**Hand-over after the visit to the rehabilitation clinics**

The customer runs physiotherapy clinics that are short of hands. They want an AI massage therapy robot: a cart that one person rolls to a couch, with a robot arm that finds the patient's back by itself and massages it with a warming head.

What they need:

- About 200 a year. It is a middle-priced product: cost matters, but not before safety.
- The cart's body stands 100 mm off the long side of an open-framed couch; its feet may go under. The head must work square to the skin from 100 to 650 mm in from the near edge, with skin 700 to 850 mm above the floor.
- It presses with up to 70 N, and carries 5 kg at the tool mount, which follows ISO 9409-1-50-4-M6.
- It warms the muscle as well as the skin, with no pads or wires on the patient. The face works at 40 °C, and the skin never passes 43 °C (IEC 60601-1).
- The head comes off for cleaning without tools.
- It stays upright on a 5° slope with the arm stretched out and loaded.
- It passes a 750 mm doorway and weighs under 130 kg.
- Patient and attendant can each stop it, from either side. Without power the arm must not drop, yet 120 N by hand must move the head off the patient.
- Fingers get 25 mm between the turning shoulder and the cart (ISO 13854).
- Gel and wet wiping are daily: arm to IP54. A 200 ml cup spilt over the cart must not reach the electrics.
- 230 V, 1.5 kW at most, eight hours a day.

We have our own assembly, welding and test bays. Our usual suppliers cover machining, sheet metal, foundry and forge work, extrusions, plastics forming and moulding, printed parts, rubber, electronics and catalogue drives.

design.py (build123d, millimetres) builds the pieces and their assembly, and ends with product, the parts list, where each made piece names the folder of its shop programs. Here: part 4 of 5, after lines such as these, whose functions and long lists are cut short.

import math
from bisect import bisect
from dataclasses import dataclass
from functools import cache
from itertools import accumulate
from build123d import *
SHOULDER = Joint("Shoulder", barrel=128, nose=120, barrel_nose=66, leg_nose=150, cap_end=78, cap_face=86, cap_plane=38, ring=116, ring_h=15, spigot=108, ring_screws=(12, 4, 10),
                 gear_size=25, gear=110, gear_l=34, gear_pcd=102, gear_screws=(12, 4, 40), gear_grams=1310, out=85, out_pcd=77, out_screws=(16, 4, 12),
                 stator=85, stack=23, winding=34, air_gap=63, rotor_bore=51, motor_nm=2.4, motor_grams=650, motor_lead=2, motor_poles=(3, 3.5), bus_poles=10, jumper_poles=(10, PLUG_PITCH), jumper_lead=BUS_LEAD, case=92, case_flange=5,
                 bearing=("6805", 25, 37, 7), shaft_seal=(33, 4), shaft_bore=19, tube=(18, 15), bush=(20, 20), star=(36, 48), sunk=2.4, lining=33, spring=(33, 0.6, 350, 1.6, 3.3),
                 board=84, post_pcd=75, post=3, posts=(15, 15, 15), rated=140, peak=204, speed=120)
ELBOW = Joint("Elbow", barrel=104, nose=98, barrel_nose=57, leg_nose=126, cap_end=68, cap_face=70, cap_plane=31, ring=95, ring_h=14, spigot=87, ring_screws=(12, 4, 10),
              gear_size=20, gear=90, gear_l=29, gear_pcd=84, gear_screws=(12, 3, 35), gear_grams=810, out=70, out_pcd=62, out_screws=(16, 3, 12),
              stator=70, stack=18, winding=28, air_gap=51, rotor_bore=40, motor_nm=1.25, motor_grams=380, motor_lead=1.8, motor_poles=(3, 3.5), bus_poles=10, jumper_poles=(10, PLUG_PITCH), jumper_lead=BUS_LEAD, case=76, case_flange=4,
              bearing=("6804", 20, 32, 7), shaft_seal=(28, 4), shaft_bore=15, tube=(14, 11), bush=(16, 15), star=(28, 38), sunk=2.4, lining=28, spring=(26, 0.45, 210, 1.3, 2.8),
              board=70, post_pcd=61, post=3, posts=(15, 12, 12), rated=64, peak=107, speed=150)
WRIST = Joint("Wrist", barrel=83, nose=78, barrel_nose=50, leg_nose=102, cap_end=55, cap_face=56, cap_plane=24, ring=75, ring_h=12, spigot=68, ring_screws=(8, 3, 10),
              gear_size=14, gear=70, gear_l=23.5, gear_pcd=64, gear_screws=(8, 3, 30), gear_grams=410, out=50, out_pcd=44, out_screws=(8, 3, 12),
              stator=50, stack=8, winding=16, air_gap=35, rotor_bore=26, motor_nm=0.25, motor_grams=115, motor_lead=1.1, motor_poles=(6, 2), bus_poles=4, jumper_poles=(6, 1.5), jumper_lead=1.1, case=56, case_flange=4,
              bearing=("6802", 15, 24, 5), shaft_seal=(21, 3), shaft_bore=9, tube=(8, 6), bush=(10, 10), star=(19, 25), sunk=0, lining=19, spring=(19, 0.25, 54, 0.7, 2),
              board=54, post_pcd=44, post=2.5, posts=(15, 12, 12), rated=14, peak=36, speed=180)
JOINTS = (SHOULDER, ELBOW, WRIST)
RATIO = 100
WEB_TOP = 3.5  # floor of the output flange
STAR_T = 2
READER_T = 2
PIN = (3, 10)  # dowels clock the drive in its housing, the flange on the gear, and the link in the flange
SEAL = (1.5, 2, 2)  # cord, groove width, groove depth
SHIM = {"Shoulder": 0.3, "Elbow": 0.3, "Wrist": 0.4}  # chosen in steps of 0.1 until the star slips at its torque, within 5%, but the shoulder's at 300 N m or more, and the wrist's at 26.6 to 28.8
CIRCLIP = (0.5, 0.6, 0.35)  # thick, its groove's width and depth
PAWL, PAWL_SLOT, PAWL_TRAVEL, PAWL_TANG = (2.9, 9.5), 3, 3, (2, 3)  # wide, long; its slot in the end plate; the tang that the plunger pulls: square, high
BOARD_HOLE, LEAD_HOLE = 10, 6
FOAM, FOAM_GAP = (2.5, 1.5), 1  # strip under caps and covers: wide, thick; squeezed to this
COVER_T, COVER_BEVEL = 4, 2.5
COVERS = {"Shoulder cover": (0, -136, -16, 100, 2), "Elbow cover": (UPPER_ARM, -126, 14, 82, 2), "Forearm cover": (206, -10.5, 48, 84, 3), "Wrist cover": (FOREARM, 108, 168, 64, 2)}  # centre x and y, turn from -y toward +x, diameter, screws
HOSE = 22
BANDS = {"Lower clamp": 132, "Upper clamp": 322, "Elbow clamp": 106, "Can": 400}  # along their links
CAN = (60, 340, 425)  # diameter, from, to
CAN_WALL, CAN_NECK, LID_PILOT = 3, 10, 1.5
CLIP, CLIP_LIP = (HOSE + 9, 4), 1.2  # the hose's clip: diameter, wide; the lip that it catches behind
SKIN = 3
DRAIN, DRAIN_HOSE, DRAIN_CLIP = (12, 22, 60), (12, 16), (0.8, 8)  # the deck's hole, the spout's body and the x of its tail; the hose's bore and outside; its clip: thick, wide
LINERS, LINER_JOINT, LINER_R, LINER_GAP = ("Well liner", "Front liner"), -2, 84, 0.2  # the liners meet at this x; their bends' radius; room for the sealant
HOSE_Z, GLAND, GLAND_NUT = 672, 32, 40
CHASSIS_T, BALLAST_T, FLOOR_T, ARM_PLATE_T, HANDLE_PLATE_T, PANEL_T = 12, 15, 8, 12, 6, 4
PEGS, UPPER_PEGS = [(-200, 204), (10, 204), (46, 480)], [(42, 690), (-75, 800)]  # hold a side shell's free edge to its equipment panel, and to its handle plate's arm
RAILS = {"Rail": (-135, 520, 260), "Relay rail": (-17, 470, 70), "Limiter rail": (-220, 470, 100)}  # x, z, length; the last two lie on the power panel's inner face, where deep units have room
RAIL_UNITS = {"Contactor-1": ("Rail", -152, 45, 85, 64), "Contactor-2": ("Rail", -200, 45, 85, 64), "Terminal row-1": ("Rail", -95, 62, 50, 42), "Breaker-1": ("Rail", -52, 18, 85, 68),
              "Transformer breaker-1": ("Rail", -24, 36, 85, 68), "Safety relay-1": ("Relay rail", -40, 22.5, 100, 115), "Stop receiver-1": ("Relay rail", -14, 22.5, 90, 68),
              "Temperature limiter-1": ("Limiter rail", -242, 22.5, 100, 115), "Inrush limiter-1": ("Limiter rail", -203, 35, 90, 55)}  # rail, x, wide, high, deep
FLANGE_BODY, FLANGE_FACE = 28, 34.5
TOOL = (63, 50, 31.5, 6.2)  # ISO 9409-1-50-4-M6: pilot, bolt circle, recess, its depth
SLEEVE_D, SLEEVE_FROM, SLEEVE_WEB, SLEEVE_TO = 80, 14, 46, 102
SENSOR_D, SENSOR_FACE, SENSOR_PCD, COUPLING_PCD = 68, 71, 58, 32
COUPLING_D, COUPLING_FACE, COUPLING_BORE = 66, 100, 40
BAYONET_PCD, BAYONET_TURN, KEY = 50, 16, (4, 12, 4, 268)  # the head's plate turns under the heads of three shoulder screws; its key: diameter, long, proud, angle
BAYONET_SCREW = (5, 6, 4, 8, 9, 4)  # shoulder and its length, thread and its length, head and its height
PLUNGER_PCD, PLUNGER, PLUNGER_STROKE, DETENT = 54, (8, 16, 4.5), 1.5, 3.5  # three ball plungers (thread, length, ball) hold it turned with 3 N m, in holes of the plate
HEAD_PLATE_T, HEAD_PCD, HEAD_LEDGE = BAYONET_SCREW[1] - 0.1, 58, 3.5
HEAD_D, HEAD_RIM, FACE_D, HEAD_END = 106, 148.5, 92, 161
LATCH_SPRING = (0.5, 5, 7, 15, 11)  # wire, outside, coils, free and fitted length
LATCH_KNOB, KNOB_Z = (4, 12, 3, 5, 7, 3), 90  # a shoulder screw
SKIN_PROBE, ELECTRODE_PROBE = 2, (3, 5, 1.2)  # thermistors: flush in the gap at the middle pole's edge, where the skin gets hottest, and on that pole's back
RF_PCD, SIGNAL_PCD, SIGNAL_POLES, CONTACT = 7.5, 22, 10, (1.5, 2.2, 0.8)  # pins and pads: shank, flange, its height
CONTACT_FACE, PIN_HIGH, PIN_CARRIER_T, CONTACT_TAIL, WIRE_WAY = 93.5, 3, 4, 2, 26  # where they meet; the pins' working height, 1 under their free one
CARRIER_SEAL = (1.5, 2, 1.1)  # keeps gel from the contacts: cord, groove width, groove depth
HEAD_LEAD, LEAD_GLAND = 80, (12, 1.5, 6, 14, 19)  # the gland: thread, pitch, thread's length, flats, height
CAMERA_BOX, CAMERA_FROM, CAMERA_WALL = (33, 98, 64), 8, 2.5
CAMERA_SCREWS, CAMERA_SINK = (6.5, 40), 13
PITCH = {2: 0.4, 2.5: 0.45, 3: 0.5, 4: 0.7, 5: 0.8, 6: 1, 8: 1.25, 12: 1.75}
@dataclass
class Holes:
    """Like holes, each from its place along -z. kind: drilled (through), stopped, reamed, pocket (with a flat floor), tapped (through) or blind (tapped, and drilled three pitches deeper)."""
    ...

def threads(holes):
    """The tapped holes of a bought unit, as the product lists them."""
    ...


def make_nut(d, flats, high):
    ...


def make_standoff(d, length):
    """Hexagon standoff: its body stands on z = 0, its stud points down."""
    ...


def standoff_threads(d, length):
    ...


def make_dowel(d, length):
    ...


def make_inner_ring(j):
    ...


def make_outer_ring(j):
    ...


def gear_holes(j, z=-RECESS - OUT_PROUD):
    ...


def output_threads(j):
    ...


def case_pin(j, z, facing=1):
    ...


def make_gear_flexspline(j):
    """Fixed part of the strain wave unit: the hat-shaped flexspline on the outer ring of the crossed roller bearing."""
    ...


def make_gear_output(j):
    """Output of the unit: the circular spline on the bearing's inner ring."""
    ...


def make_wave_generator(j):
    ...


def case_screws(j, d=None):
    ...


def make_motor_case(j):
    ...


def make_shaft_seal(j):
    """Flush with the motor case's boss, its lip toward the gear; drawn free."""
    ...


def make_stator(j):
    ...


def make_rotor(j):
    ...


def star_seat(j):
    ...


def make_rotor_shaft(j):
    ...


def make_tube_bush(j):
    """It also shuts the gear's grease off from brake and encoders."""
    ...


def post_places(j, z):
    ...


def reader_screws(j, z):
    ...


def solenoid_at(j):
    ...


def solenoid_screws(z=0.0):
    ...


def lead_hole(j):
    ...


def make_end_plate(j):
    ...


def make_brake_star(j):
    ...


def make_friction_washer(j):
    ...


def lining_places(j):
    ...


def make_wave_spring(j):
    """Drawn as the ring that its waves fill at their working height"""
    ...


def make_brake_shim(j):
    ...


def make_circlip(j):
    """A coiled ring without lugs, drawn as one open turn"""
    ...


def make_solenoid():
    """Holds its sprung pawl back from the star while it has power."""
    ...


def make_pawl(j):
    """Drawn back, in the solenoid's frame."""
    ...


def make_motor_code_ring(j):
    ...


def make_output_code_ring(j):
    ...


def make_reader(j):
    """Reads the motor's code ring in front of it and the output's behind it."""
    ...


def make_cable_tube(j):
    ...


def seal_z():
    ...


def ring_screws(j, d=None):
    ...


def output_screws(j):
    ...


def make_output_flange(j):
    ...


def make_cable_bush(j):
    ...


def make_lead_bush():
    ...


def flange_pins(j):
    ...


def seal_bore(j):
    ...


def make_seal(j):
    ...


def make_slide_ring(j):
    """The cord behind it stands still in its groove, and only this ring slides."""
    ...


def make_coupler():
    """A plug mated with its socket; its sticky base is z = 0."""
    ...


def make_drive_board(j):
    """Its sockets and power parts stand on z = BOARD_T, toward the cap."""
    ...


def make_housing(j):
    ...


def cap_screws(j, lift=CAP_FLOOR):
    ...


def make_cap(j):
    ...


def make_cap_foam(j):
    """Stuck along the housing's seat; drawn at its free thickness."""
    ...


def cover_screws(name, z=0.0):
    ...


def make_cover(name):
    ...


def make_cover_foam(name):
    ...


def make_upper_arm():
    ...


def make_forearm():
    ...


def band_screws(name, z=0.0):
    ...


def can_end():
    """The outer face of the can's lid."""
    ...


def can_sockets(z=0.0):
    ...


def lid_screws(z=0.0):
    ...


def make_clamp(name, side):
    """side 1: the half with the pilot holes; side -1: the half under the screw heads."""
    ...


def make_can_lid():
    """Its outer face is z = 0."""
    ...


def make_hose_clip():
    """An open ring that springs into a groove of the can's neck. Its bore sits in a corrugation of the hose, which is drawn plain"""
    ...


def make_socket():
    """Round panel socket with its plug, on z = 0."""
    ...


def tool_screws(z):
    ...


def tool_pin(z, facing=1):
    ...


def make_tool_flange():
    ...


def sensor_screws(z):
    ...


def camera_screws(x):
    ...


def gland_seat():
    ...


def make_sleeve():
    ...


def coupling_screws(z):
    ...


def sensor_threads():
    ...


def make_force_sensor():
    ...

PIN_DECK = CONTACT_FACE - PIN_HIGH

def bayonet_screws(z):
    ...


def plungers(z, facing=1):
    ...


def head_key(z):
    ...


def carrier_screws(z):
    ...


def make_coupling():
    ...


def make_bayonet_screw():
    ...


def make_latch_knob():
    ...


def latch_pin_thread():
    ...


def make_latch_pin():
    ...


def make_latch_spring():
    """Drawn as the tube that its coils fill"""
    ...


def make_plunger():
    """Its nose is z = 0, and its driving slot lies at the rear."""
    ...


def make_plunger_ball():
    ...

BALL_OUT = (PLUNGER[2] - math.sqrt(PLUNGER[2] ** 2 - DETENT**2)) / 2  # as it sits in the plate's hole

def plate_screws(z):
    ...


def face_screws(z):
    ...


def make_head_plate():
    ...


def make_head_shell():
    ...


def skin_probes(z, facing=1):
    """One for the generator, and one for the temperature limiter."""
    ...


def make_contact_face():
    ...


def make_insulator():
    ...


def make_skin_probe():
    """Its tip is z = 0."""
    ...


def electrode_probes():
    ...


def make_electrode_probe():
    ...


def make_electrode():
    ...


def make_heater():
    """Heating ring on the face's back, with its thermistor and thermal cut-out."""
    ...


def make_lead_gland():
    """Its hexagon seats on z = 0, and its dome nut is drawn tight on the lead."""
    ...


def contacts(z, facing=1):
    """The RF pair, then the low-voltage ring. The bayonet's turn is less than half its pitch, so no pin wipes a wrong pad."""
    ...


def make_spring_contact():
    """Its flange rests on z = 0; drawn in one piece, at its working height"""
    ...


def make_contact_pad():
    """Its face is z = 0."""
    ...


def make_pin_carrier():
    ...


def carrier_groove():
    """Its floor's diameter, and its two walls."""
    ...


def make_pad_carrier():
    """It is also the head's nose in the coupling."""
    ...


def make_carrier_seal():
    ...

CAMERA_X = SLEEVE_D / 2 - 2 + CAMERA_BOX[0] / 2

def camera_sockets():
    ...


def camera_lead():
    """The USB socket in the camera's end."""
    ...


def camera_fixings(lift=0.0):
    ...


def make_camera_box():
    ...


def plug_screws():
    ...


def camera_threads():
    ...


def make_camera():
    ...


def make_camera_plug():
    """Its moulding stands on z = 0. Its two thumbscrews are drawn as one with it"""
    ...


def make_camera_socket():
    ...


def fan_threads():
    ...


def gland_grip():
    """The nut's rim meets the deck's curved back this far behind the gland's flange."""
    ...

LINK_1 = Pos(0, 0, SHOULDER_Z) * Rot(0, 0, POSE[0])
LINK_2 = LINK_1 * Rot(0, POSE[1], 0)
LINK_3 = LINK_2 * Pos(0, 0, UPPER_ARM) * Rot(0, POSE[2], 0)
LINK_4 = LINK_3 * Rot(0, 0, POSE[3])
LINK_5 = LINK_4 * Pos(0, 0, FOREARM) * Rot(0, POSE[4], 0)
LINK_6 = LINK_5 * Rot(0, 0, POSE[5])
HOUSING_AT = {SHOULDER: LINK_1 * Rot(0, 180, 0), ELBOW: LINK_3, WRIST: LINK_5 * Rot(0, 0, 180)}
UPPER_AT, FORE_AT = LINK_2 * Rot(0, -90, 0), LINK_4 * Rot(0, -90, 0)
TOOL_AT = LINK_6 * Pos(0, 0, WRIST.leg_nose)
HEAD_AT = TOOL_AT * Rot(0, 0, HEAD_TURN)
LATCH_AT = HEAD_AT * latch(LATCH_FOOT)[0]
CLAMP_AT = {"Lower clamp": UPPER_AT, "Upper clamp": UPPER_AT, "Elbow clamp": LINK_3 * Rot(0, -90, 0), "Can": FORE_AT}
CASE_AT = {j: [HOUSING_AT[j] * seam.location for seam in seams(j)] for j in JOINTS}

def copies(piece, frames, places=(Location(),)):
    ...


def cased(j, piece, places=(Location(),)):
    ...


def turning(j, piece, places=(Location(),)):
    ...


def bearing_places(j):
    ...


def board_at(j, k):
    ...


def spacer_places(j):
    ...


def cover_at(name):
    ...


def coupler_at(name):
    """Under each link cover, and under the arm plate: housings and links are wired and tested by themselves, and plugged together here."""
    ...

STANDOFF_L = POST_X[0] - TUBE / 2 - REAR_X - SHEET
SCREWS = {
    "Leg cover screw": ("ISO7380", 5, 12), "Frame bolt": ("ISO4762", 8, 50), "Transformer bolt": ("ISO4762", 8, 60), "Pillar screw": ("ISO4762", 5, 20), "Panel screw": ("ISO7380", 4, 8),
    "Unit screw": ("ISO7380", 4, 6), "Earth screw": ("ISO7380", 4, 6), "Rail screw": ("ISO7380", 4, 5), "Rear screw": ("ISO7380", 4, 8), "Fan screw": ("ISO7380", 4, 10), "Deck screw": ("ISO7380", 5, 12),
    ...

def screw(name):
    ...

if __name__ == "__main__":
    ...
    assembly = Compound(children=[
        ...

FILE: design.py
        HOUSING_AT[SHOULDER] * make_cap_foam(SHOULDER),  # Shoulder cap foam-1
        *copies(screw("Shoulder cap screw"), [HOUSING_AT[SHOULDER]], cap_screws(SHOULDER)),  # Shoulder cap screw
        *cased(SHOULDER, make_gear_flexspline(SHOULDER)),  # Shoulder flexspline
        *cased(SHOULDER, make_wave_generator(SHOULDER)),  # Shoulder wave generator
        *cased(SHOULDER, make_motor_case(SHOULDER)),  # Shoulder motor case
        *cased(SHOULDER, make_shaft_seal(SHOULDER)),  # Shoulder shaft seal
        *cased(SHOULDER, make_stator(SHOULDER)),  # Shoulder stator
        *cased(SHOULDER, make_rotor(SHOULDER)),  # Shoulder rotor
        *cased(SHOULDER, make_rotor_shaft(SHOULDER)),  # Shoulder rotor shaft
        *cased(SHOULDER, make_end_plate(SHOULDER)),  # Shoulder end plate
        *cased(SHOULDER, make_motor_code_ring(SHOULDER)),  # Shoulder motor code ring
        *cased(SHOULDER, make_reader(SHOULDER)),  # Shoulder encoder reader
        *cased(SHOULDER, make_inner_ring(SHOULDER), bearing_places(SHOULDER)),  # Shoulder bearing inner ring
        *cased(SHOULDER, make_outer_ring(SHOULDER), bearing_places(SHOULDER)),  # Shoulder bearing outer ring

        *cased(SHOULDER, make_brake_star(SHOULDER), [Pos(0, 0, SHOULDER.star_back)]),  # Shoulder brake star
        *cased(SHOULDER, make_friction_washer(SHOULDER), lining_places(SHOULDER)),  # Shoulder friction washer
        *cased(SHOULDER, make_wave_spring(SHOULDER), [Pos(0, 0, SHOULDER.clutch_back + CIRCLIP[0] + SHIM["Shoulder"])]),  # Shoulder wave spring
        *cased(SHOULDER, make_brake_shim(SHOULDER), [Pos(0, 0, SHOULDER.clutch_back + CIRCLIP[0])]),  # Shoulder brake shim
        *cased(SHOULDER, make_circlip(SHOULDER), [Pos(0, 0, SHOULDER.clutch_back)]),  # Shoulder retaining ring
        *cased(SHOULDER, make_tube_bush(SHOULDER)),  # Shoulder tube bush
        *cased(SHOULDER, make_dowel(*PIN), case_pin(SHOULDER, (SHOULDER.gear_back + SHOULDER.seat - PIN[1]) / 2)),  # Shoulder case pin
        *cased(SHOULDER, make_pawl(SHOULDER), [solenoid_at(SHOULDER)]),  # Shoulder brake pawl
        *cased(SHOULDER, make_solenoid(), [solenoid_at(SHOULDER)]),  # Shoulder brake solenoid
        *cased(SHOULDER, screw("Shoulder solenoid screw"), [solenoid_at(SHOULDER) * at for at in solenoid_screws(1.5)]),  # Shoulder solenoid screw
        *cased(SHOULDER, screw("Shoulder reader screw"), reader_screws(SHOULDER, SHOULDER.reader_front - READER_T)),  # Shoulder reader screw
        *cased(SHOULDER, screw("Shoulder case screw"), case_screws(SHOULDER)),  # Shoulder case screw
        *cased(SHOULDER, screw("Shoulder gear screw"), gear_holes(SHOULDER)),  # Shoulder gear screw
        *turning(SHOULDER, make_gear_output(SHOULDER)),  # Shoulder gear output
        *turning(SHOULDER, make_cable_tube(SHOULDER)),  # Shoulder cable tube
        *turning(SHOULDER, make_output_code_ring(SHOULDER)),  # Shoulder output code ring
        *turning(SHOULDER, make_output_flange(SHOULDER)),  # Shoulder output flange
        *turning(SHOULDER, make_cable_bush(SHOULDER), [Pos(0, 0, WEB_TOP)]),  # Shoulder cable bush
        *cased(SHOULDER, make_lead_bush(), lead_hole(SHOULDER)),  # Shoulder lead bush
        *turning(SHOULDER, make_seal(SHOULDER), [Pos(0, 0, seal_z())]),  # Shoulder seal
        *turning(SHOULDER, make_slide_ring(SHOULDER), [Pos(0, 0, seal_z())]),  # Shoulder slide ring
        *turning(SHOULDER, make_dowel(*PIN), flange_pins(SHOULDER)),  # Shoulder flange pin
        *turning(SHOULDER, screw("Shoulder output screw"), output_screws(SHOULDER)),  # Shoulder output screw
        *turning(SHOULDER, screw("Shoulder ring screw"), ring_screws(SHOULDER)),  # Shoulder ring screw
        *copies(make_standoff(SHOULDER.post, SHOULDER.posts[0]), CASE_AT[SHOULDER][:1], post_places(SHOULDER, SHOULDER.plate_back)),  # Shoulder board post
        *copies(make_standoff(SHOULDER.post, SHOULDER.posts[1]), CASE_AT[SHOULDER][:1], spacer_places(SHOULDER)),  # Shoulder board spacer
        *copies(make_drive_board(SHOULDER), [board_at(SHOULDER, k) for k in (0, 1)]),  # Shoulder drive board
        HOUSING_AT[ELBOW] * make_housing(ELBOW),  # Elbow housing-1
        HOUSING_AT[ELBOW] * make_cap(ELBOW),  # Elbow cap-1
        HOUSING_AT[ELBOW] * make_cap_foam(ELBOW),  # Elbow cap foam-1
        *copies(screw("Elbow cap screw"), [HOUSING_AT[ELBOW]], cap_screws(ELBOW)),  # Elbow cap screw
        *cased(ELBOW, make_gear_flexspline(ELBOW)),  # Elbow flexspline
        *cased(ELBOW, make_wave_generator(ELBOW)),  # Elbow wave generator
        *cased(ELBOW, make_motor_case(ELBOW)),  # Elbow motor case
        *cased(ELBOW, make_shaft_seal(ELBOW)),  # Elbow shaft seal
        *cased(ELBOW, make_stator(ELBOW)),  # Elbow stator
        *cased(ELBOW, make_rotor(ELBOW)),  # Elbow rotor
        *cased(ELBOW, make_rotor_shaft(ELBOW)),  # Elbow rotor shaft
        *cased(ELBOW, make_end_plate(ELBOW)),  # Elbow end plate
        *cased(ELBOW, make_motor_code_ring(ELBOW)),  # Elbow motor code ring
        *cased(ELBOW, make_reader(ELBOW)),  # Elbow encoder reader
        *cased(ELBOW, make_inner_ring(ELBOW), bearing_places(ELBOW)),  # Elbow bearing inner ring
        *cased(ELBOW, make_outer_ring(ELBOW), bearing_places(ELBOW)),  # Elbow bearing outer ring
        *cased(ELBOW, make_brake_star(ELBOW), [Pos(0, 0, ELBOW.star_back)]),  # Elbow brake star
        *cased(ELBOW, make_friction_washer(ELBOW), lining_places(ELBOW)),  # Elbow friction washer
        *cased(ELBOW, make_wave_spring(ELBOW), [Pos(0, 0, ELBOW.clutch_back + CIRCLIP[0] + SHIM["Elbow"])]),  # Elbow wave spring
        *cased(ELBOW, make_brake_shim(ELBOW), [Pos(0, 0, ELBOW.clutch_back + CIRCLIP[0])]),  # Elbow brake shim
        *cased(ELBOW, make_circlip(ELBOW), [Pos(0, 0, ELBOW.clutch_back)]),  # Elbow retaining ring
        *cased(ELBOW, make_tube_bush(ELBOW)),  # Elbow tube bush
        *cased(ELBOW, make_dowel(*PIN), case_pin(ELBOW, (ELBOW.gear_back + ELBOW.seat - PIN[1]) / 2)),  # Elbow case pin
        *cased(ELBOW, make_pawl(ELBOW), [solenoid_at(ELBOW)]),  # Elbow brake pawl
        *cased(ELBOW, make_solenoid(), [solenoid_at(ELBOW)]),  # Elbow brake solenoid
        *cased(ELBOW, screw("Elbow solenoid screw"), [solenoid_at(ELBOW) * at for at in solenoid_screws(1.5)]),  # Elbow solenoid screw
        *cased(ELBOW, screw("Elbow reader screw"), reader_screws(ELBOW, ELBOW.reader_front - READER_T)),  # Elbow reader screw
        *cased(ELBOW, screw("Elbow case screw"), case_screws(ELBOW)),  # Elbow case screw
        *cased(ELBOW, screw("Elbow gear screw"), gear_holes(ELBOW)),  # Elbow gear screw
        *turning(ELBOW, make_gear_output(ELBOW)),  # Elbow gear output
        *turning(ELBOW, make_cable_tube(ELBOW)),  # Elbow cable tube
        *turning(ELBOW, make_output_code_ring(ELBOW)),  # Elbow output code ring
        *turning(ELBOW, make_output_flange(ELBOW)),  # Elbow output flange
        *turning(ELBOW, make_cable_bush(ELBOW), [Pos(0, 0, WEB_TOP)]),  # Elbow cable bush
        *cased(ELBOW, make_lead_bush(), lead_hole(ELBOW)),  # Elbow lead bush
        *turning(ELBOW, make_seal(ELBOW), [Pos(0, 0, seal_z())]),  # Elbow seal
        *turning(ELBOW, make_slide_ring(ELBOW), [Pos(0, 0, seal_z())]),  # Elbow slide ring
        *turning(ELBOW, make_dowel(*PIN), flange_pins(ELBOW)),  # Elbow flange pin
        *turning(ELBOW, screw("Elbow output screw"), output_screws(ELBOW)),  # Elbow output screw
        *turning(ELBOW, screw("Elbow ring screw"), ring_screws(ELBOW)),  # Elbow ring screw
        *copies(make_standoff(ELBOW.post, ELBOW.posts[0]), CASE_AT[ELBOW][:1], post_places(ELBOW, ELBOW.plate_back)),  # Elbow board post
        *copies(make_standoff(ELBOW.post, ELBOW.posts[1]), CASE_AT[ELBOW][:1], spacer_places(ELBOW)),  # Elbow board spacer
        *copies(make_drive_board(ELBOW), [board_at(ELBOW, k) for k in (0, 1)]),  # Elbow drive board
        HOUSING_AT[WRIST] * make_housing(WRIST),  # Wrist housing-1
        HOUSING_AT[WRIST] * make_cap(WRIST),  # Wrist cap-1
        HOUSING_AT[WRIST] * make_cap_foam(WRIST),  # Wrist cap foam-1
        *copies(screw("Wrist cap screw"), [HOUSING_AT[WRIST]], cap_screws(WRIST)),  # Wrist cap screw
        *cased(WRIST, make_gear_flexspline(WRIST)),  # Wrist flexspline
        *cased(WRIST, make_wave_generator(WRIST)),  # Wrist wave generator
        *cased(WRIST, make_motor_case(WRIST)),  # Wrist motor case
        *cased(WRIST, make_shaft_seal(WRIST)),  # Wrist shaft seal
        *cased(WRIST, make_stator(WRIST)),  # Wrist stator
        *cased(WRIST, make_rotor(WRIST)),  # Wrist rotor
        *cased(WRIST, make_rotor_shaft(WRIST)),  # Wrist rotor shaft
        *cased(WRIST, make_end_plate(WRIST)),  # Wrist end plate
        *cased(WRIST, make_motor_code_ring(WRIST)),  # Wrist motor code ring
        *cased(WRIST, make_reader(WRIST)),  # Wrist encoder reader
        *cased(WRIST, make_inner_ring(WRIST), bearing_places(WRIST)),  # Wrist bearing inner ring
        *cased(WRIST, make_outer_ring(WRIST), bearing_places(WRIST)),  # Wrist bearing outer ring
        *cased(WRIST, make_brake_star(WRIST), [Pos(0, 0, WRIST.star_back)]),  # Wrist brake star
        *cased(WRIST, make_friction_washer(WRIST), lining_places(WRIST)),  # Wrist friction washer
        *cased(WRIST, make_wave_spring(WRIST), [Pos(0, 0, WRIST.clutch_back + CIRCLIP[0] + SHIM["Wrist"])]),  # Wrist wave spring
        *cased(WRIST, make_brake_shim(WRIST), [Pos(0, 0, WRIST.clutch_back + CIRCLIP[0])]),  # Wrist brake shim
        *cased(WRIST, make_circlip(WRIST), [Pos(0, 0, WRIST.clutch_back)]),  # Wrist retaining ring
        *cased(WRIST, make_tube_bush(WRIST)),  # Wrist tube bush
        *cased(WRIST, make_dowel(*PIN), case_pin(WRIST, (WRIST.gear_back + WRIST.seat - PIN[1]) / 2)),  # Wrist case pin
        *cased(WRIST, make_pawl(WRIST), [solenoid_at(WRIST)]),  # Wrist brake pawl
        *cased(WRIST, make_solenoid(), [solenoid_at(WRIST)]),  # Wrist brake solenoid
        *cased(WRIST, screw("Wrist solenoid screw"), [solenoid_at(WRIST) * at for at in solenoid_screws(1.5)]),  # Wrist solenoid screw
        *cased(WRIST, screw("Wrist reader screw"), reader_screws(WRIST, WRIST.reader_front - READER_T)),  # Wrist reader screw
        *cased(WRIST, screw("Wrist case screw"), case_screws(WRIST)),  # Wrist case screw
        *cased(WRIST, screw("Wrist gear screw"), gear_holes(WRIST)),  # Wrist gear screw
        *turning(WRIST, make_gear_output(WRIST)),  # Wrist gear output
        *turning(WRIST, make_cable_tube(WRIST)),  # Wrist cable tube
        *turning(WRIST, make_output_code_ring(WRIST)),  # Wrist output code ring
        *turning(WRIST, make_output_flange(WRIST)),  # Wrist output flange
        *turning(WRIST, make_cable_bush(WRIST), [Pos(0, 0, WEB_TOP)]),  # Wrist cable bush
        *cased(WRIST, make_lead_bush(), lead_hole(WRIST)),  # Wrist lead bush
        *turning(WRIST, make_seal(WRIST), [Pos(0, 0, seal_z())]),  # Wrist seal
        *turning(WRIST, make_slide_ring(WRIST), [Pos(0, 0, seal_z())]),  # Wrist slide ring
        *turning(WRIST, make_dowel(*PIN), flange_pins(WRIST)),  # Wrist flange pin
        *turning(WRIST, screw("Wrist output screw"), output_screws(WRIST)),  # Wrist output screw
        *turning(WRIST, screw("Wrist ring screw"), ring_screws(WRIST)),  # Wrist ring screw
        *copies(make_standoff(WRIST.post, WRIST.posts[0]), CASE_AT[WRIST][:1], post_places(WRIST, WRIST.plate_back)),  # Wrist board post
        *copies(make_standoff(WRIST.post, WRIST.posts[1]), CASE_AT[WRIST][:1], spacer_places(WRIST)),  # Wrist board spacer
        *copies(make_drive_board(WRIST), [board_at(WRIST, k) for k in (0, 1)]),  # Wrist drive board
        UPPER_AT * make_upper_arm(),  # Upper arm-1
        FORE_AT * make_forearm(),  # Forearm-1
        cover_at("Shoulder cover") * make_cover("Shoulder cover"),  # Shoulder cover-1
        cover_at("Shoulder cover") * make_cover_foam("Shoulder cover"),  # Shoulder cover foam-1
        cover_at("Elbow cover") * make_cover("Elbow cover"),  # Elbow cover-1
        cover_at("Elbow cover") * make_cover_foam("Elbow cover"),  # Elbow cover foam-1
        cover_at("Forearm cover") * make_cover("Forearm cover"),  # Forearm cover-1
        cover_at("Forearm cover") * make_cover_foam("Forearm cover"),  # Forearm cover foam-1
        cover_at("Wrist cover") * make_cover("Wrist cover"),  # Wrist cover-1
        cover_at("Wrist cover") * make_cover_foam("Wrist cover"),  # Wrist cover foam-1
        *copies(screw("Cover screw"), [cover_at(name) * at for name in COVERS for at in cover_screws(name, COVER_T - 1.8)]),  # Cover screw
        *copies(make_coupler(), [coupler_at(name) for name in (*COVERS, "Arm plate")]),  # Bus coupler
        CLAMP_AT["Lower clamp"] * make_clamp("Lower clamp", 1),  # Lower clamp-1
        CLAMP_AT["Lower clamp"] * make_clamp("Lower clamp", -1),  # Lower clamp strap-1
        CLAMP_AT["Upper clamp"] * make_clamp("Upper clamp", 1),  # Upper clamp-1
        CLAMP_AT["Upper clamp"] * make_clamp("Upper clamp", -1),  # Upper clamp strap-1
        CLAMP_AT["Elbow clamp"] * make_clamp("Elbow clamp", 1),  # Elbow clamp-1
        CLAMP_AT["Elbow clamp"] * make_clamp("Elbow clamp", -1),  # Elbow clamp strap-1
        CLAMP_AT["Can"] * make_clamp("Can", 1),  # Can-1
        CLAMP_AT["Can"] * make_clamp("Can", -1),  # Can strap-1
        *copies(screw("Clamp screw"), [CLAMP_AT[name] * at for name in BANDS for at in band_screws(name, -6)]),  # Clamp screw
        FORE_AT * can_end() * Pos(0, 0, CAN[1] + CAN_NECK - CLIP_LIP - CLIP[1] - CAN[2]) * make_hose_clip(),  # Hose clip-1
        FORE_AT * can_end() * make_can_lid(),  # Can lid-1
        *copies(screw("Lid screw"), [FORE_AT * can_end()], lid_screws()),  # Lid screw
        FORE_AT * can_sockets()[0] * make_socket(),  # Spare connector-1
        FORE_AT * can_sockets()[1] * make_socket(),  # Can connector-1
        FORE_AT * can_sockets()[2] * make_socket(),  # Camera connector-1
        *copies(make_nut(12, 14, 2), [FORE_AT], can_sockets(-CAN_WALL - LID_PILOT - 2)),  # Connector nut
        TOOL_AT * make_tool_flange(),  # Tool flange-1
        *copies(make_dowel(6, 14), [TOOL_AT], tool_pin(FLANGE_FACE - TOOL[3])),  # Tool pin
        HEAD_AT * make_sleeve(),  # Sleeve-1
        *copies(screw("Tool screw"), [TOOL_AT], tool_screws(SLEEVE_WEB - 7)),  # Tool screw
        HEAD_AT * make_force_sensor(),  # Force sensor-1
        *copies(screw("Sensor screw"), [HEAD_AT], sensor_screws(SENSOR_FACE - 8)),  # Sensor screw
        HEAD_AT * make_coupling(),  # Coupling-1
        *copies(screw("Coupling screw"), [HEAD_AT], coupling_screws(SENSOR_FACE + 7)),  # Coupling screw
        *copies(make_bayonet_screw(), [HEAD_AT], bayonet_screws(COUPLING_FACE)),  # Bayonet screw
        *copies(make_plunger(), [HEAD_AT], plungers(COUPLING_FACE)),  # Ball plunger
        *copies(make_plunger_ball(), [HEAD_AT], plungers(COUPLING_FACE + BALL_OUT - PLUNGER_STROKE)),  # Plunger ball
        *copies(make_dowel(*KEY[:2]), [HEAD_AT], head_key(COUPLING_FACE + KEY[2] - KEY[1])),  # Head key
        LATCH_AT * make_latch_pin(),  # Latch pin-1
        LATCH_AT * Pos(0, 0, -LATCH_SPRING[4]) * make_latch_spring(),  # Latch spring-1
        LATCH_AT * latch_pin_thread().places[0] * make_latch_knob(),  # Latch knob-1
        HEAD_AT * make_pin_carrier(),  # Pin carrier-1
        *copies(make_spring_contact(), [HEAD_AT], contacts(PIN_DECK)),  # Spring contacts
        HEAD_AT * make_pad_carrier(),  # Pad carrier-1
        *copies(make_contact_pad(), [HEAD_AT], contacts(CONTACT_FACE)),  # Contact pads
        HEAD_AT * Pos(0, 0, sum(carrier_groove()[1:]) / 2) * make_carrier_seal(),  # Carrier seal-1
        *copies(screw("Carrier screw"), [HEAD_AT], [*carrier_screws(PIN_DECK), *carrier_screws(COUPLING_FACE + HEAD_PLATE_T)]),  # Carrier screw
        *copies(make_lead_gland(), [HEAD_AT], gland_seat()),  # Head lead gland
        HEAD_AT * make_head_plate(),  # Head plate-1
        HEAD_AT * make_head_shell(),  # Head shell-1
        HEAD_AT * make_contact_face(),  # Contact face-1
        HEAD_AT * make_insulator(),  # Face insulator-1
        HEAD_AT * make_electrode(),  # Middle electrode-1
        *copies(make_skin_probe(), [HEAD_AT], skin_probes(HEAD_END)),  # Skin probe
        *copies(make_electrode_probe(), [HEAD_AT], electrode_probes()),  # Electrode probe
        HEAD_AT * Pos(0, 0, HEAD_RIM) * make_heater(),  # Heater-1
        *copies(screw("Face screw"), [HEAD_AT], face_screws(HEAD_RIM - HEAD_LEDGE)),  # Face screw
        *copies(screw("Plate screw"), [HEAD_AT], plate_screws(COUPLING_FACE + HEAD_LEDGE)),  # Plate screw
        TOOL_AT * make_camera_box(),  # Camera box-1
        TOOL_AT * make_camera(),  # Depth camera-1
        TOOL_AT * camera_lead() * make_camera_plug(),  # Camera plug-1
        *copies(screw("Camera screw"), [TOOL_AT], camera_fixings()),  # Camera screw
        *copies(screw("Box screw"), [TOOL_AT], camera_screws(CAMERA_X + CAMERA_BOX[0] / 2 - CAMERA_SINK)),  # Box screw
        *copies(make_camera_socket(), [TOOL_AT], camera_sockets()),  # Camera socket
        *copies(make_nut(14, 17, 2.5), [TOOL_AT], [at * Pos(0, 0, -5) for at in camera_sockets()]),  # Camera socket nut
    ])

    WHITE, PURPLE, DARK, BRIGHT, COATED = "#f2f0ee paint", "#7d48a8 paint", "#1b1b1e plastic", "aluminium", "grey paint"
    STEEL, ALLOY, CASTING = "mild steel S235", "aluminium 6061-T6", "aluminium A356"

    def made(name, material, finish):
        return {name: {"folder": name.lower().replace(" ", "_"), "material": material, "finish": finish}}

    def bought(name, sold_as, material, finish, grams, **more):
        return {name: {"bought": sold_as, "material": material, "finish": finish, "grams": grams, **more}}

    def panel_thread(male, d, start, length, pitch=1):
        return [{"male": male, "d": d, "pitch": pitch, "from": [0, 0, -start], "to": [0, 0, -start - length]}]

    def shoulder_thread(sizes):
        _, _, thread, deep, _, _ = sizes
        return panel_thread(True, thread, thread / 2, deep - thread / 2, PITCH[thread])

    def some(piece, *numbers):
        return [f"{piece}-{n}" for n in numbers]

    def every(piece, count, group=0):
        """The copies of a piece that comes in groups of count."""
        return some(piece, *range(group * count + 1, (group + 1) * count + 1))

    def pegs_of(k):
        return [*every("Shell peg", len(PEGS), k), *every("Upper peg", len(UPPER_PEGS), k)]

    def way(frame, *local):
        return (frame * Pos(*local)).position - frame.position

    def put(names, frame, local, travel):
        return {"put": [names] if isinstance(names, str) else names, "from": way(frame, *local), "travel": travel}

    def one_by_one(names, frames, travel=20):
        return [put(name, frame, (0, 0, 1), travel) for name, frame in zip(names, frames)]

    def group(name, steps, frame, local, travel):
        return [{"group": name, "steps": steps}, put("@" + name, frame, local, travel)]

    CART, TOP, UNDER = Location(), (0, 0, 1), (0, 0, -1)
    CASTOR = "twin-wheel castor 100, M12 x 12, total brake, 100 kg"
    STOP = "emergency stop button 22 mm, 30 mm head, twist release, 2 NC, with yellow disc and nut"
    FILTER, GLAND_SET = "medical mains filter 250 V 10 A", f"cable gland M{GLAND} x 1.5 for corrugated conduit {HOSE}, with lock nut"
    CONNECTORS = {"Can connector": "12 poles, 3 A, two of them set apart for RF, key 0 degrees", "Camera connector": "9 poles for USB 3, keys 30 degrees apart", "Spare connector": "4 poles, 5 A, keys 60 degrees apart"}
    USB, REMOTE = "panel socket 14 mm with nut, USB 3", "patient's wireless stop handset with its cell, on a lanyard"
    BALL_PLUNGER = f"ball plunger M{PLUNGER[0]} x {PLUNGER[1]}, slot, steel, 15 to 30 N"
    pieces = {
        **made("Chassis plate", STEEL, COATED), **made("Ballast plate", STEEL, "zinc steel"), **made("Floor plate", STEEL, COATED), **made("Post", STEEL, COATED), **made("Arm plate", STEEL, COATED),
        **made("Cross beam", STEEL, COATED), **made("Handle plate", STEEL, COATED), **made("Power panel", STEEL, "zinc steel"), **made("Control panel", STEEL, "zinc steel"), **made("Deck pillar", ALLOY, BRIGHT),
        **made("Leg cover", "ABS", WHITE), **made("Near shell", "ABS V0", WHITE), **made("Far shell", "ABS V0", WHITE), **made("Top panel", "ABS V0", "#e6e4e4 paint"), **made("Front panel", "ABS V0", "#e6e4e4 paint"),
        **made("Deck", "ABS V0", DARK), **made("Well liner", "ABS", "#55555a plastic"), **made("Front liner", "ABS", "#55555a plastic"), **made("Rear panel", "steel DC01", "#e6e4e4 paint"), **made("Inlet plate", "steel DC01", "#2a2a2e paint"),
        **made("Handle", "PA12", PURPLE), **made("Top bracket", "PA12", "white plastic"), **made("Front block", "PA12", "white plastic"), **made("Shell peg", "PA12", "white plastic"),
        **made("Upper peg", "PA12", "white plastic"), **made("Drain spout", "PA12", "white plastic"), **made("Sill", "ABS V0", "white plastic"), **made("Inlet gasket", "rubber EPDM", "black rubber"),
        **made("Foot", ALLOY, BRIGHT), **made("Upper arm", CASTING, WHITE), **made("Forearm", CASTING, WHITE), **made("Tool flange", ALLOY, BRIGHT), **made("Sleeve", ALLOY, BRIGHT), **made("Coupling", ALLOY, BRIGHT),
        **made("Head plate", "stainless steel 430", "steel"), **made("Head shell", "PA12", WHITE), **made("Contact face", "stainless steel 304", "blackened steel"), **made("Camera box", "PA12", "#b9b9bd paint"),
        **made("Face insulator", "PC", "black plastic"), **made("Middle electrode", "stainless steel 304", "blackened steel"),
        **made("Pin carrier", "PC", "black plastic"), **made("Pad carrier", "PC", "black plastic"), **made("Latch pin", "stainless steel 303", "steel"), **made("Latch spring", "stainless steel 304", "steel"),
        **{k: v for name in COVERS for k, v in made(name, "PA12", PURPLE).items()},
        **{k: v for name in BANDS for half in ("", " strap") for k, v in made(name + half, "PA12", WHITE).items()}, **made("Can lid", "PA12", WHITE),
        **{k: v for name in (*COVERS, *LINERS, *(f"{j.name} cap" for j in JOINTS)) for k, v in bought(f"{name} foam", f"self-adhesive EPDM foam strip {FOAM[0]} x {FOAM[1]}, cut for the {name.lower()}", "foam", "black rubber", 0.4 if name in LINERS else 0.2).items()},
        **{name: {"bought": f"{standard} {'' if standard == 'TAPPING' else 'M'}{d}x{length}", **({"finish": "blackened steel"} if "ring" in name or "Cover" in name else {})} for name, (standard, d, length) in SCREWS.items()},
        "Inlet nut": {"bought": "ISO4032 M3"}, "Handle washer": {"bought": "ISO7089 M6"}, "Foot pin": {"bought": "ISO2338 5x16"}, "Tool pin": {"bought": "ISO2338 6x14"}, "Head key": {"bought": f"ISO2338 {KEY[0]}x{KEY[1]}"},
        "Carrier seal": {"bought": f"ORING {carrier_groove()[0]:g}x{CARRIER_SEAL[0]}"},
        "Earth stud": {"bought": "STUD M4x10"}, "Earth nut": {"bought": "ISO4032 M4"},
        **bought("Castor stem", CASTOR, "steel", "zinc steel", 70, threads=[{"male": True, "d": 12, "pitch": PITCH[12], "from": [0, 0, CHASSIS_T], "to": [0, 0, 0]}]),
        **bought("Castor hood", CASTOR, "PA6", "#8a8480 plastic", 170), **bought("Castor wheels", CASTOR, "PA6", "#77716e plastic", 280), **bought("Castor hub cap", CASTOR, "PA6", "#d8d4d0 plastic", 15),
        **bought("Isolating transformer", "medical isolating toroidal transformer 230 V to 230 V, 500 VA, with thermal cut-out", "steel", "black plastic", 4600),
        **bought("Arm supply", "enclosed power supply 230 V to 48 V, 21 A, 1000 W", "aluminium", "aluminium", 1500), **bought("Control supply", "enclosed power supply 230 V to 24 V, 6.5 A, 150 W", "aluminium", "aluminium", 480),
        **bought("Mains filter", FILTER, "steel", "zinc steel", 195), **bought("Filter terminals", FILTER, "PA6", "black plastic", 5), **bought("Therapy generator", "bipolar RF therapy generator 470 kHz 200 W, 230 V 400 VA, with 24 V heater control, three isolated thermistor inputs, monitored power limit, RF cut within 0.05 s at 5 W over the power asked for, isolated serial port and enable input", "aluminium", "aluminium", 2400),
        **bought("Arm controller", "robot motion controller 24 V 20 W, CAN FD with 120 ohm termination and Ethernet, with brake chopper", "aluminium", "black paint", 1600), **bought("Computer", "fanless industrial computer 24 V 35 W", "aluminium", "black paint", 950),
        **{k: v for name, (_, _, long) in RAILS.items() for k, v in bought(name, f"top-hat rail 35 x 7.5, EN 60715, {long} long", "steel", "zinc steel", round(long / 3)).items()},
        **bought("Safety relay", "two-channel safety relay 24 V, with instant and 0.5 s delayed contacts and a feedback loop", "PA6", "yellow plastic", 230),
        **bought("Stop receiver", "two-channel stop receiver 24 V, for a wireless handset and a wired hand switch", "PA6", "yellow plastic", 130),
        **bought("Contactor", "DC contactor 48 V 32 A, coil 24 V, with mirror contact and precharge resistor", "PA6", "grey plastic", 380), **bought("Terminal row", "row of ten rail terminals 4 mm2, with earth terminals", "PA6", "grey plastic", 110),
        **bought("Breaker", "electronic DC circuit breaker 48 V 15 A", "PA6", "white plastic", 120), **bought("Transformer breaker", "two-pole circuit breaker 230 V 3 A, curve D", "PA6", "white plastic", 230),
        **bought("Inrush limiter", "inrush current limiter 230 V 16 A, 23 A peak, with bypass relay", "PA6", "grey plastic", 120),
        **bought("Temperature limiter", "safety temperature limiter 24 V, two isolated thermistor inputs, latching at 42 C or a broken lead, two poles 230 V 6 A", "PA6", "yellow plastic", 190),
        **bought("Drain hose", f"silicone hose {DRAIN_HOSE[0]} x {DRAIN_HOSE[1]}, 490 long", "silicone", "#d8d8d4 rubber", 50), **bought("Drain clip", f"spring band hose clip {DRAIN_HOSE[1]}", "spring steel", "zinc steel", 3),
        **bought("Rear standoff", f"hexagon standoff M4 x {STANDOFF_L:g}, male-female", "steel", "zinc steel", 19, threads=standoff_threads(4, STANDOFF_L)),
        **bought("Fan", "fan 80 x 80 x 25, 24 V 2 W", "PBT", "black plastic", 85, threads=threads(fan_threads())), **bought("Touch screen", "touch screen module 9 inch with bonded cover glass, 24 V 8 W, HDMI and USB", "glass", "#141c30 plastic", 480),
        **bought("Mains switch", "lit rocker switch, two poles, 250 V 16 A, snap-in, sealed to IP65", "PA6", "#18b060 plastic", 14), **bought("Mains inlet", "appliance inlet IEC 60320 C14 with fuses T8 A, snap-in, with seals to IP54", "PA6", "black plastic", 20),
        **bought("Mains plug", "mains cord's connector IEC 60320 C13", "PVC", "black plastic", 35),
        **bought("Wall plug", "mains cord's moulded plug, 3 poles, 250 V 10 A", "PVC", "black plastic", 45), **bought("Earth lug", "ring terminal M4 with toothed washer", "copper", "tin", 0.6),
        **bought("Front socket", "touch-proof panel socket 16 mm, 4 poles, one key", "PA6", "black plastic", 7, threads=panel_thread(True, 16, 0, 12)),
        **bought("Service socket", "touch-proof panel socket 16 mm, 8 poles, three keys", "PA6", "black plastic", 7, threads=panel_thread(True, 16, 0, 12)), **bought("Socket nut", "panel nut M16 x 1", "PA6", "black plastic", 1, threads=panel_thread(False, 16, SKIN, 4)),
        **bought("Handset", REMOTE, "ABS", "white plastic", 70), **bought("Handset dial", REMOTE, "ABS", "#30202a plastic", 1), **bought("Handset key", REMOTE, "ABS", "#30202a plastic", 0.3),
        **bought("Stop button", STOP, "PA6", "#c81414 plastic", 45, threads=panel_thread(True, 22, 0, 14)), **bought("Stop disc", STOP, "PA6", "#e8b820 plastic", 3), **bought("Stop nut", STOP, "PA6", "black plastic", 3, threads=panel_thread(False, 22, SKIN, 6)),
        **bought("Hose gland", GLAND_SET, "PA6", "black plastic", 10, threads=panel_thread(True, GLAND, 0, 11, 1.5)), **bought("Gland nut", GLAND_SET, "PA6", "black plastic", 2, threads=panel_thread(False, GLAND, gland_grip(), 4, 1.5)),
        **bought("Deck seal", f"V-ring seal for a {SHOULDER.nose} mm shaft, slim series, NBR", "rubber NBR", "black rubber", 14),
        **bought("Hose clip", f"retaining clip for corrugated conduit {HOSE}", "PA6", "black plastic", 1.5),
        **{k: v for name, kind in CONNECTORS.items() for k, v in bought(name, f"push-pull panel socket 12 mm with plug, {kind}", "brass", "chrome", 28, threads=panel_thread(True, 12, 0, 9)).items()},
        **bought("Connector nut", "panel nut M12 x 1", "brass", "chrome", 1, threads=panel_thread(False, 12, -2, 2)),
        **bought("Camera socket", USB, "PA6", "black plastic", 6, threads=panel_thread(True, 14, 0, 9)), **bought("Camera socket nut", USB, "PA6", "black plastic", 0.3, threads=panel_thread(False, 14, -2.5, 2.5)),
        **bought("Force sensor", "six-axis force sensor 200 N 8 N m, 12 to 60 V, CAN FD with 120 ohm termination, keyed plug", "aluminium", "aluminium", 210, threads=threads(sensor_threads())),
        **bought("Depth camera", "depth camera 90 x 25 x 25, USB 3, 5 V 3.5 W", "aluminium", "#303034 paint", 75, threads=[thread for holes in camera_threads() for thread in threads(holes)]),
        **bought("Camera plug", "USB-C plug with two M2 locking screws, moulded on a 4 mm cable", "PVC", "black plastic", 8, threads=[{**thread, "male": True} for thread in threads(Holes(plug_screws(), 2, 3))]),
        **bought("Spring contacts", "spring pin 1.5 mm with flange and solder cup, gold-plated, 3 A, 1 N, stroke 1.4", "brass", "gold", 0.1), **bought("Contact pads", "flanged contact pad 2.2 mm with solder cup, gold-plated, 3 A", "brass", "gold", 0.1),
        **bought("Skin probe", f"NTC thermistor 10k in a closed ceramic tube {SKIN_PROBE} mm, within 0.2 C, 0.5 s, insulated to 1.5 kV", "ceramic", "white plastic", 0.1),
        **bought("Electrode probe", "NTC thermistor 10k on a ceramic plate, within 0.2 C, 1 s, insulated to 1.5 kV", "ceramic", "white plastic", 0.1),
        **bought("Latch knob", "shoulder screw 4 x 12, M3, stainless", "stainless steel", "steel", 2.2, threads=shoulder_thread(LATCH_KNOB)),
        **bought("Head lead gland", "nickel-plated cable gland M12 x 1.5 for a 5 mm lead", "brass", "nickel", 15, threads=panel_thread(True, LEAD_GLAND[0], 0, LEAD_GLAND[2], LEAD_GLAND[1])),
        **bought("Bayonet screw", "shoulder screw 5 x 6, M4, 12.9", "alloy steel", "blackened steel", 3.4, threads=shoulder_thread(BAYONET_SCREW)),
        **bought("Ball plunger", BALL_PLUNGER, "steel", "blackened steel", 4.8, threads=panel_thread(True, PLUNGER[0], 0, PLUNGER[1], PITCH[PLUNGER[0]])), **bought("Plunger ball", BALL_PLUNGER, "hardened steel", "steel", 0.4),
        **bought("Heater", "silicone heating ring 24 V 20 W with thermistor and 43 C thermal cut-out", "silicone", "#c8641e rubber", 8),  # IEC 60601-1: 43 C on metal that touches the skin for over 10 minutes
        **bought("Bus coupler", "in-line plug and socket, keyed and latching, 10 poles, 5 A, for 0.5 mm2, on a self-adhesive base", "PA6", "black plastic", 5),
    }

    for j in JOINTS:
        gear = f"strain wave reducer, high-torque simple unit {j.gear_size} with crossed roller bearing, {RATIO} to 1, {j.rated} N m average, {j.peak} peak"
        motor = f"frameless torque motor {j.stator} x {j.stack}, bore {j.rotor_bore}, {j.motor_nm} N m, 48 V"
        encoder = f"dual magnetic ring encoder {j.star[0] + 3}, absolute 19 bit, 3.3 V"
        solenoid = f"pull solenoid 48 V 2 W, with sprung pawl {PAWL[0]} x {j.sunk + STAR_T:g}"
        for part in (made("housing", CASTING, WHITE), made("cap", "PC-ABS", PURPLE.replace("paint", "plastic")), made("motor case", ALLOY, BRIGHT), made("end plate", ALLOY, BRIGHT), made("output flange", ALLOY, BRIGHT),
                     made("rotor shaft", "steel C45", "steel"), made("cable tube", ALLOY, BRIGHT), made("brake star", "steel C45", "blackened steel"), made("friction washer", "phosphor bronze", "bronze"), made("drive board", "FR4", "green plastic"),
                     bought("flexspline", gear, "alloy steel", "grey steel", round(0.46 * j.gear_grams)), bought("wave generator", gear, "alloy steel", "steel", round(0.1 * j.gear_grams)),
                     bought("gear output", gear, "alloy steel", "steel", round(0.44 * j.gear_grams), threads=threads(output_threads(j))),
                     bought("stator", motor, "electrical steel", "copper", round(0.72 * j.motor_grams)), bought("rotor", motor, "steel", "grey steel", round(0.28 * j.motor_grams)),
                     bought("motor code ring", encoder, "steel", "blackened steel", round(j.star[0] ** 2 / 180)), bought("output code ring", encoder, "steel", "blackened steel", 3), bought("encoder reader", encoder, "FR4", "green paint", 5),
                     bought("cable bush", f"snap-in nylon cable bush for a {j.tube[1] + 1} mm hole", "PA6", "black plastic", round(j.tube[1] / 20, 1)),
                     bought("lead bush", f"snap-in nylon cable bush for a {LEAD_HOLE} mm hole", "PA6", "black plastic", 0.1),
                     bought("brake solenoid", solenoid, "steel", "#2858b0 paint", 6), bought("brake pawl", solenoid, "hardened steel", "steel", round((j.sunk + STAR_T) / 4, 1)),
                     bought("wave spring", f"two-turn wave spring {star_seat(j) + 0.3:g} x {j.spring[0]} x {j.spring[1]}, {j.spring[4]} high when free, {j.spring[2]} N at {j.spring[3]}", "spring steel", "steel", round(j.spring[0] ** 2 * j.spring[1] / 180, 1)),
                     bought("brake shim", f"shim ring {star_seat(j)} x {j.spring[0]}, from a set of 0.1 to 0.5", "spring steel", "steel", round(j.spring[0] ** 2 * SHIM[j.name] / 345, 1)),
                     bought("shaft seal", f"rotary shaft seal {j.bearing[1]} x {j.shaft_seal[0]} x {j.shaft_seal[1]} for grease, NBR", "rubber NBR", "black rubber", round(j.shaft_seal[0] * j.shaft_seal[1] / 60, 1)),
                     bought("retaining ring", f"spiral retaining ring for a {star_seat(j)} mm shaft, {CIRCLIP[0]} thick", "spring steel", "steel", round(star_seat(j) / 28, 1), flexible=True),
                     bought("tube bush", f"PTFE-lined steel bush {j.tube[0]} x {j.bush[0]} x {j.bush[1]}", "steel", "grey steel", round(j.bush[0] * j.bush[1] / 45, 1)),
                     bought("slide ring", f"PTFE slide ring of a rotary seal for a {j.gear} mm bore", "PTFE", "black plastic", round(j.gear / 110, 1), flexible=True),
                     {"case pin": {"bought": f"ISO2338 {PIN[0]}x{PIN[1]}"}}, {"flange pin": {"bought": f"ISO2338 {PIN[0]}x{PIN[1]}"}},
                     bought("board post", f"hexagon standoff M{j.post} x {j.posts[0]}, male-female", "brass", "brass", round(j.post**2 * j.posts[0] / 50, 1), threads=standoff_threads(j.post, j.posts[0])),
                     bought("board spacer", f"hexagon standoff M{j.post} x {j.posts[1]}, male-female", "brass", "brass", round(j.post**2 * j.posts[1] / 50, 1), threads=standoff_threads(j.post, j.posts[1])),
                     {"bearing inner ring": {"bought": f"BEARING {j.bearing[0]}"}}, {"bearing outer ring": {"bought": f"BEARING {j.bearing[0]}"}}, {"seal": {"bought": f"ORING {seal_bore(j):g}x{SEAL[0]}"}}):
            for name, entry in part.items():
                pieces[f"{j.name} {name}"] = {**entry, **({"folder": f"{j.name.lower()}_{entry['folder']}"} if "folder" in entry else {})}

    # Axes: joint size, barrel (0) or leg (1), the body of the housing and of the link, whether the housing moves, frame, direction, travel each way.
    # The ranges are the controller's. The three rolling axes have no stop, and the controller holds them to half a turn each way; it also keeps the links 25 off the cabinet, which limits only an arm that leans past 70 degrees over it.
    # For its half turn the forearm draws up to 110 of hose through the elbow's fairlead, out of the loop over the elbow.
    AXES = {
        "base": (SHOULDER, 1, "shoulder housing", "cart", True, LINK_1, (0, 0, 1), 180), "shoulder": (SHOULDER, 0, "shoulder housing", "upper arm", False, LINK_2, (0, 1, 0), 135),
        "elbow": (ELBOW, 0, "elbow housing", "upper arm", True, LINK_3, (0, 1, 0), 160), "forearm roll": (ELBOW, 1, "elbow housing", "forearm", False, LINK_4, (0, 0, 1), 180),
        "wrist pitch": (WRIST, 0, "wrist housing", "forearm", True, LINK_5, (0, 1, 0), 180), "tool roll": (WRIST, 1, "wrist housing", "head", False, LINK_6, (0, 0, 1), 180),
    }
    cover_screw_names = {name: some("Cover screw", *range(first + 1, first + COVERS[name][4] + 1)) for name, first in zip(COVERS, accumulate([0, *(c[4] for c in COVERS.values())]))}
    clamp_names = {name: [f"{name}-1", f"{name} strap-1", *every("Clamp screw", 2, k)] for k, name in enumerate(BANDS)}
    pins, pads = every("Spring contacts", SIGNAL_POLES + 2), every("Contact pads", SIGNAL_POLES + 2)
    bodies = {
        "cart": ["Chassis plate-1"], "shoulder housing": ["Deck seal-1"], "elbow housing": [*clamp_names["Elbow clamp"]], "wrist housing": [],
        "upper arm": ["Upper arm-1", "Shoulder cover-1", "Elbow cover-1", "Shoulder cover foam-1", "Elbow cover foam-1", *cover_screw_names["Shoulder cover"], *cover_screw_names["Elbow cover"], *clamp_names["Lower clamp"], *clamp_names["Upper clamp"],
                      *some("Bus coupler", 1, 2)],
        "forearm": ["Forearm-1", "Forearm cover-1", "Wrist cover-1", "Forearm cover foam-1", "Wrist cover foam-1", *cover_screw_names["Forearm cover"], *cover_screw_names["Wrist cover"], *clamp_names["Can"],
                    "Hose clip-1", "Can lid-1", *every("Lid screw", 3), *(f"{name}-1" for name in CONNECTORS), *every("Connector nut", 3), *some("Bus coupler", 3, 4)],
        "head": [*(f"{name}-1" for name in ("Tool flange", "Tool pin", "Sleeve", "Force sensor", "Coupling", "Head key", "Latch spring", "Pin carrier", "Pad carrier", "Carrier seal", "Head lead gland", "Head plate", "Head shell", "Contact face", "Face insulator",
                                            "Middle electrode", "Heater", "Camera box", "Depth camera", "Camera plug")),
                 *every("Bayonet screw", 3), *every("Ball plunger", 3), *pins, *pads, *every("Carrier screw", 4), *every("Skin probe", 2), *every("Electrode probe", 2),
                 *every("Tool screw", 4), *every("Sensor screw", 4), *every("Coupling screw", 4), *every("Face screw", 3), *every("Plate screw", 3), *every("Camera screw", 2), *every("Box screw", 2),
                 *every("Camera socket", 2), *every("Camera socket nut", 2)],
    }
    joins = [
        *([post, plate_, "weld"] for post in every("Post", 4) for plate_ in ("Floor plate-1", "Arm plate-1")), ["Cross beam-1", "Arm plate-1", "weld"], *([name, "Cross beam-1", "weld"] for name in every("Handle plate", 2)),  # MAG fillet welds
        *([name, "Arm plate-1", "press"] for name in every("Foot pin", 2)), *([name, f"{unit[0]}-1", "snap"] for name, unit in RAIL_UNITS.items()),
        *(join for name in LINERS for join in ([f"{name}-1", "Deck-1", "glue"], [f"{name} foam-1", f"{name}-1", "glue"])), ["Well liner-1", "Front liner-1", "glue"],  # with a bead of sealant all along
        ["Deck seal-1", "Shoulder housing-1", "press"], ["Touch screen-1", "Top panel-1", "glue"], *([name, "Top panel-1", "glue"] for name in every("Top bracket", 4)), *([name, "Front panel-1", "glue"] for name in every("Front block", 4)),
        *([name, f"{shell} shell-1", "glue"] for k, shell in enumerate(("Near", "Far")) for name in pegs_of(k)), ["Earth stud-1", "Inlet plate-1", "press"], ["Earth stud-2", "Rear panel-1", "press"],
        ["Sill-1", "Leg cover-1", "glue"], ["Drain spout-1", "Deck-1", "glue"], ["Drain hose-1", "Drain spout-1", "press"], ["Drain clip-1", "Drain hose-1", "clamp"],
        ["Hose clip-1", "Can-1", "snap"], ["Mains switch-1", "Inlet plate-1", "snap"], ["Mains inlet-1", "Inlet plate-1", "snap"],
        ["Mains plug-1", "Mains inlet-1", "press"],  # its contacts' springs hold it, and a hand pulls it out
        *([half, link, "clamp"] for name, link in zip(BANDS, ("Upper arm-1", "Upper arm-1", "Elbow housing-1", "Forearm-1")) for half in clamp_names[name][:2]),
        *([f"{name} foam-1", f"{name}-1", "glue"] for name in COVERS), *([f"{j.name} cap foam-1", f"{j.name} housing-1", "glue"] for j in JOINTS),
        ["Tool pin-1", "Tool flange-1", "press"], ["Head key-1", "Coupling-1", "press"],
        *([f"Bus coupler-{k + 1}", f"{name}-1", "glue"] for k, name in enumerate((*COVERS, "Arm plate"))),
        *([name, "Pin carrier-1", "glue"] for name in pins), *([name, "Pad carrier-1", "glue"] for name in pads),
        *([name, "Face insulator-1", "glue"] for name in every("Skin probe", 2)), *([name, "Middle electrode-1", "glue"] for name in every("Electrode probe", 2)),
        ["Heater-1", "Contact face-1", "glue"], ["Face insulator-1", "Contact face-1", "glue"], ["Middle electrode-1", "Face insulator-1", "glue"],
    ]
    joints, drives, couples, fitting, ring_steps = [], [], [], {}, {}
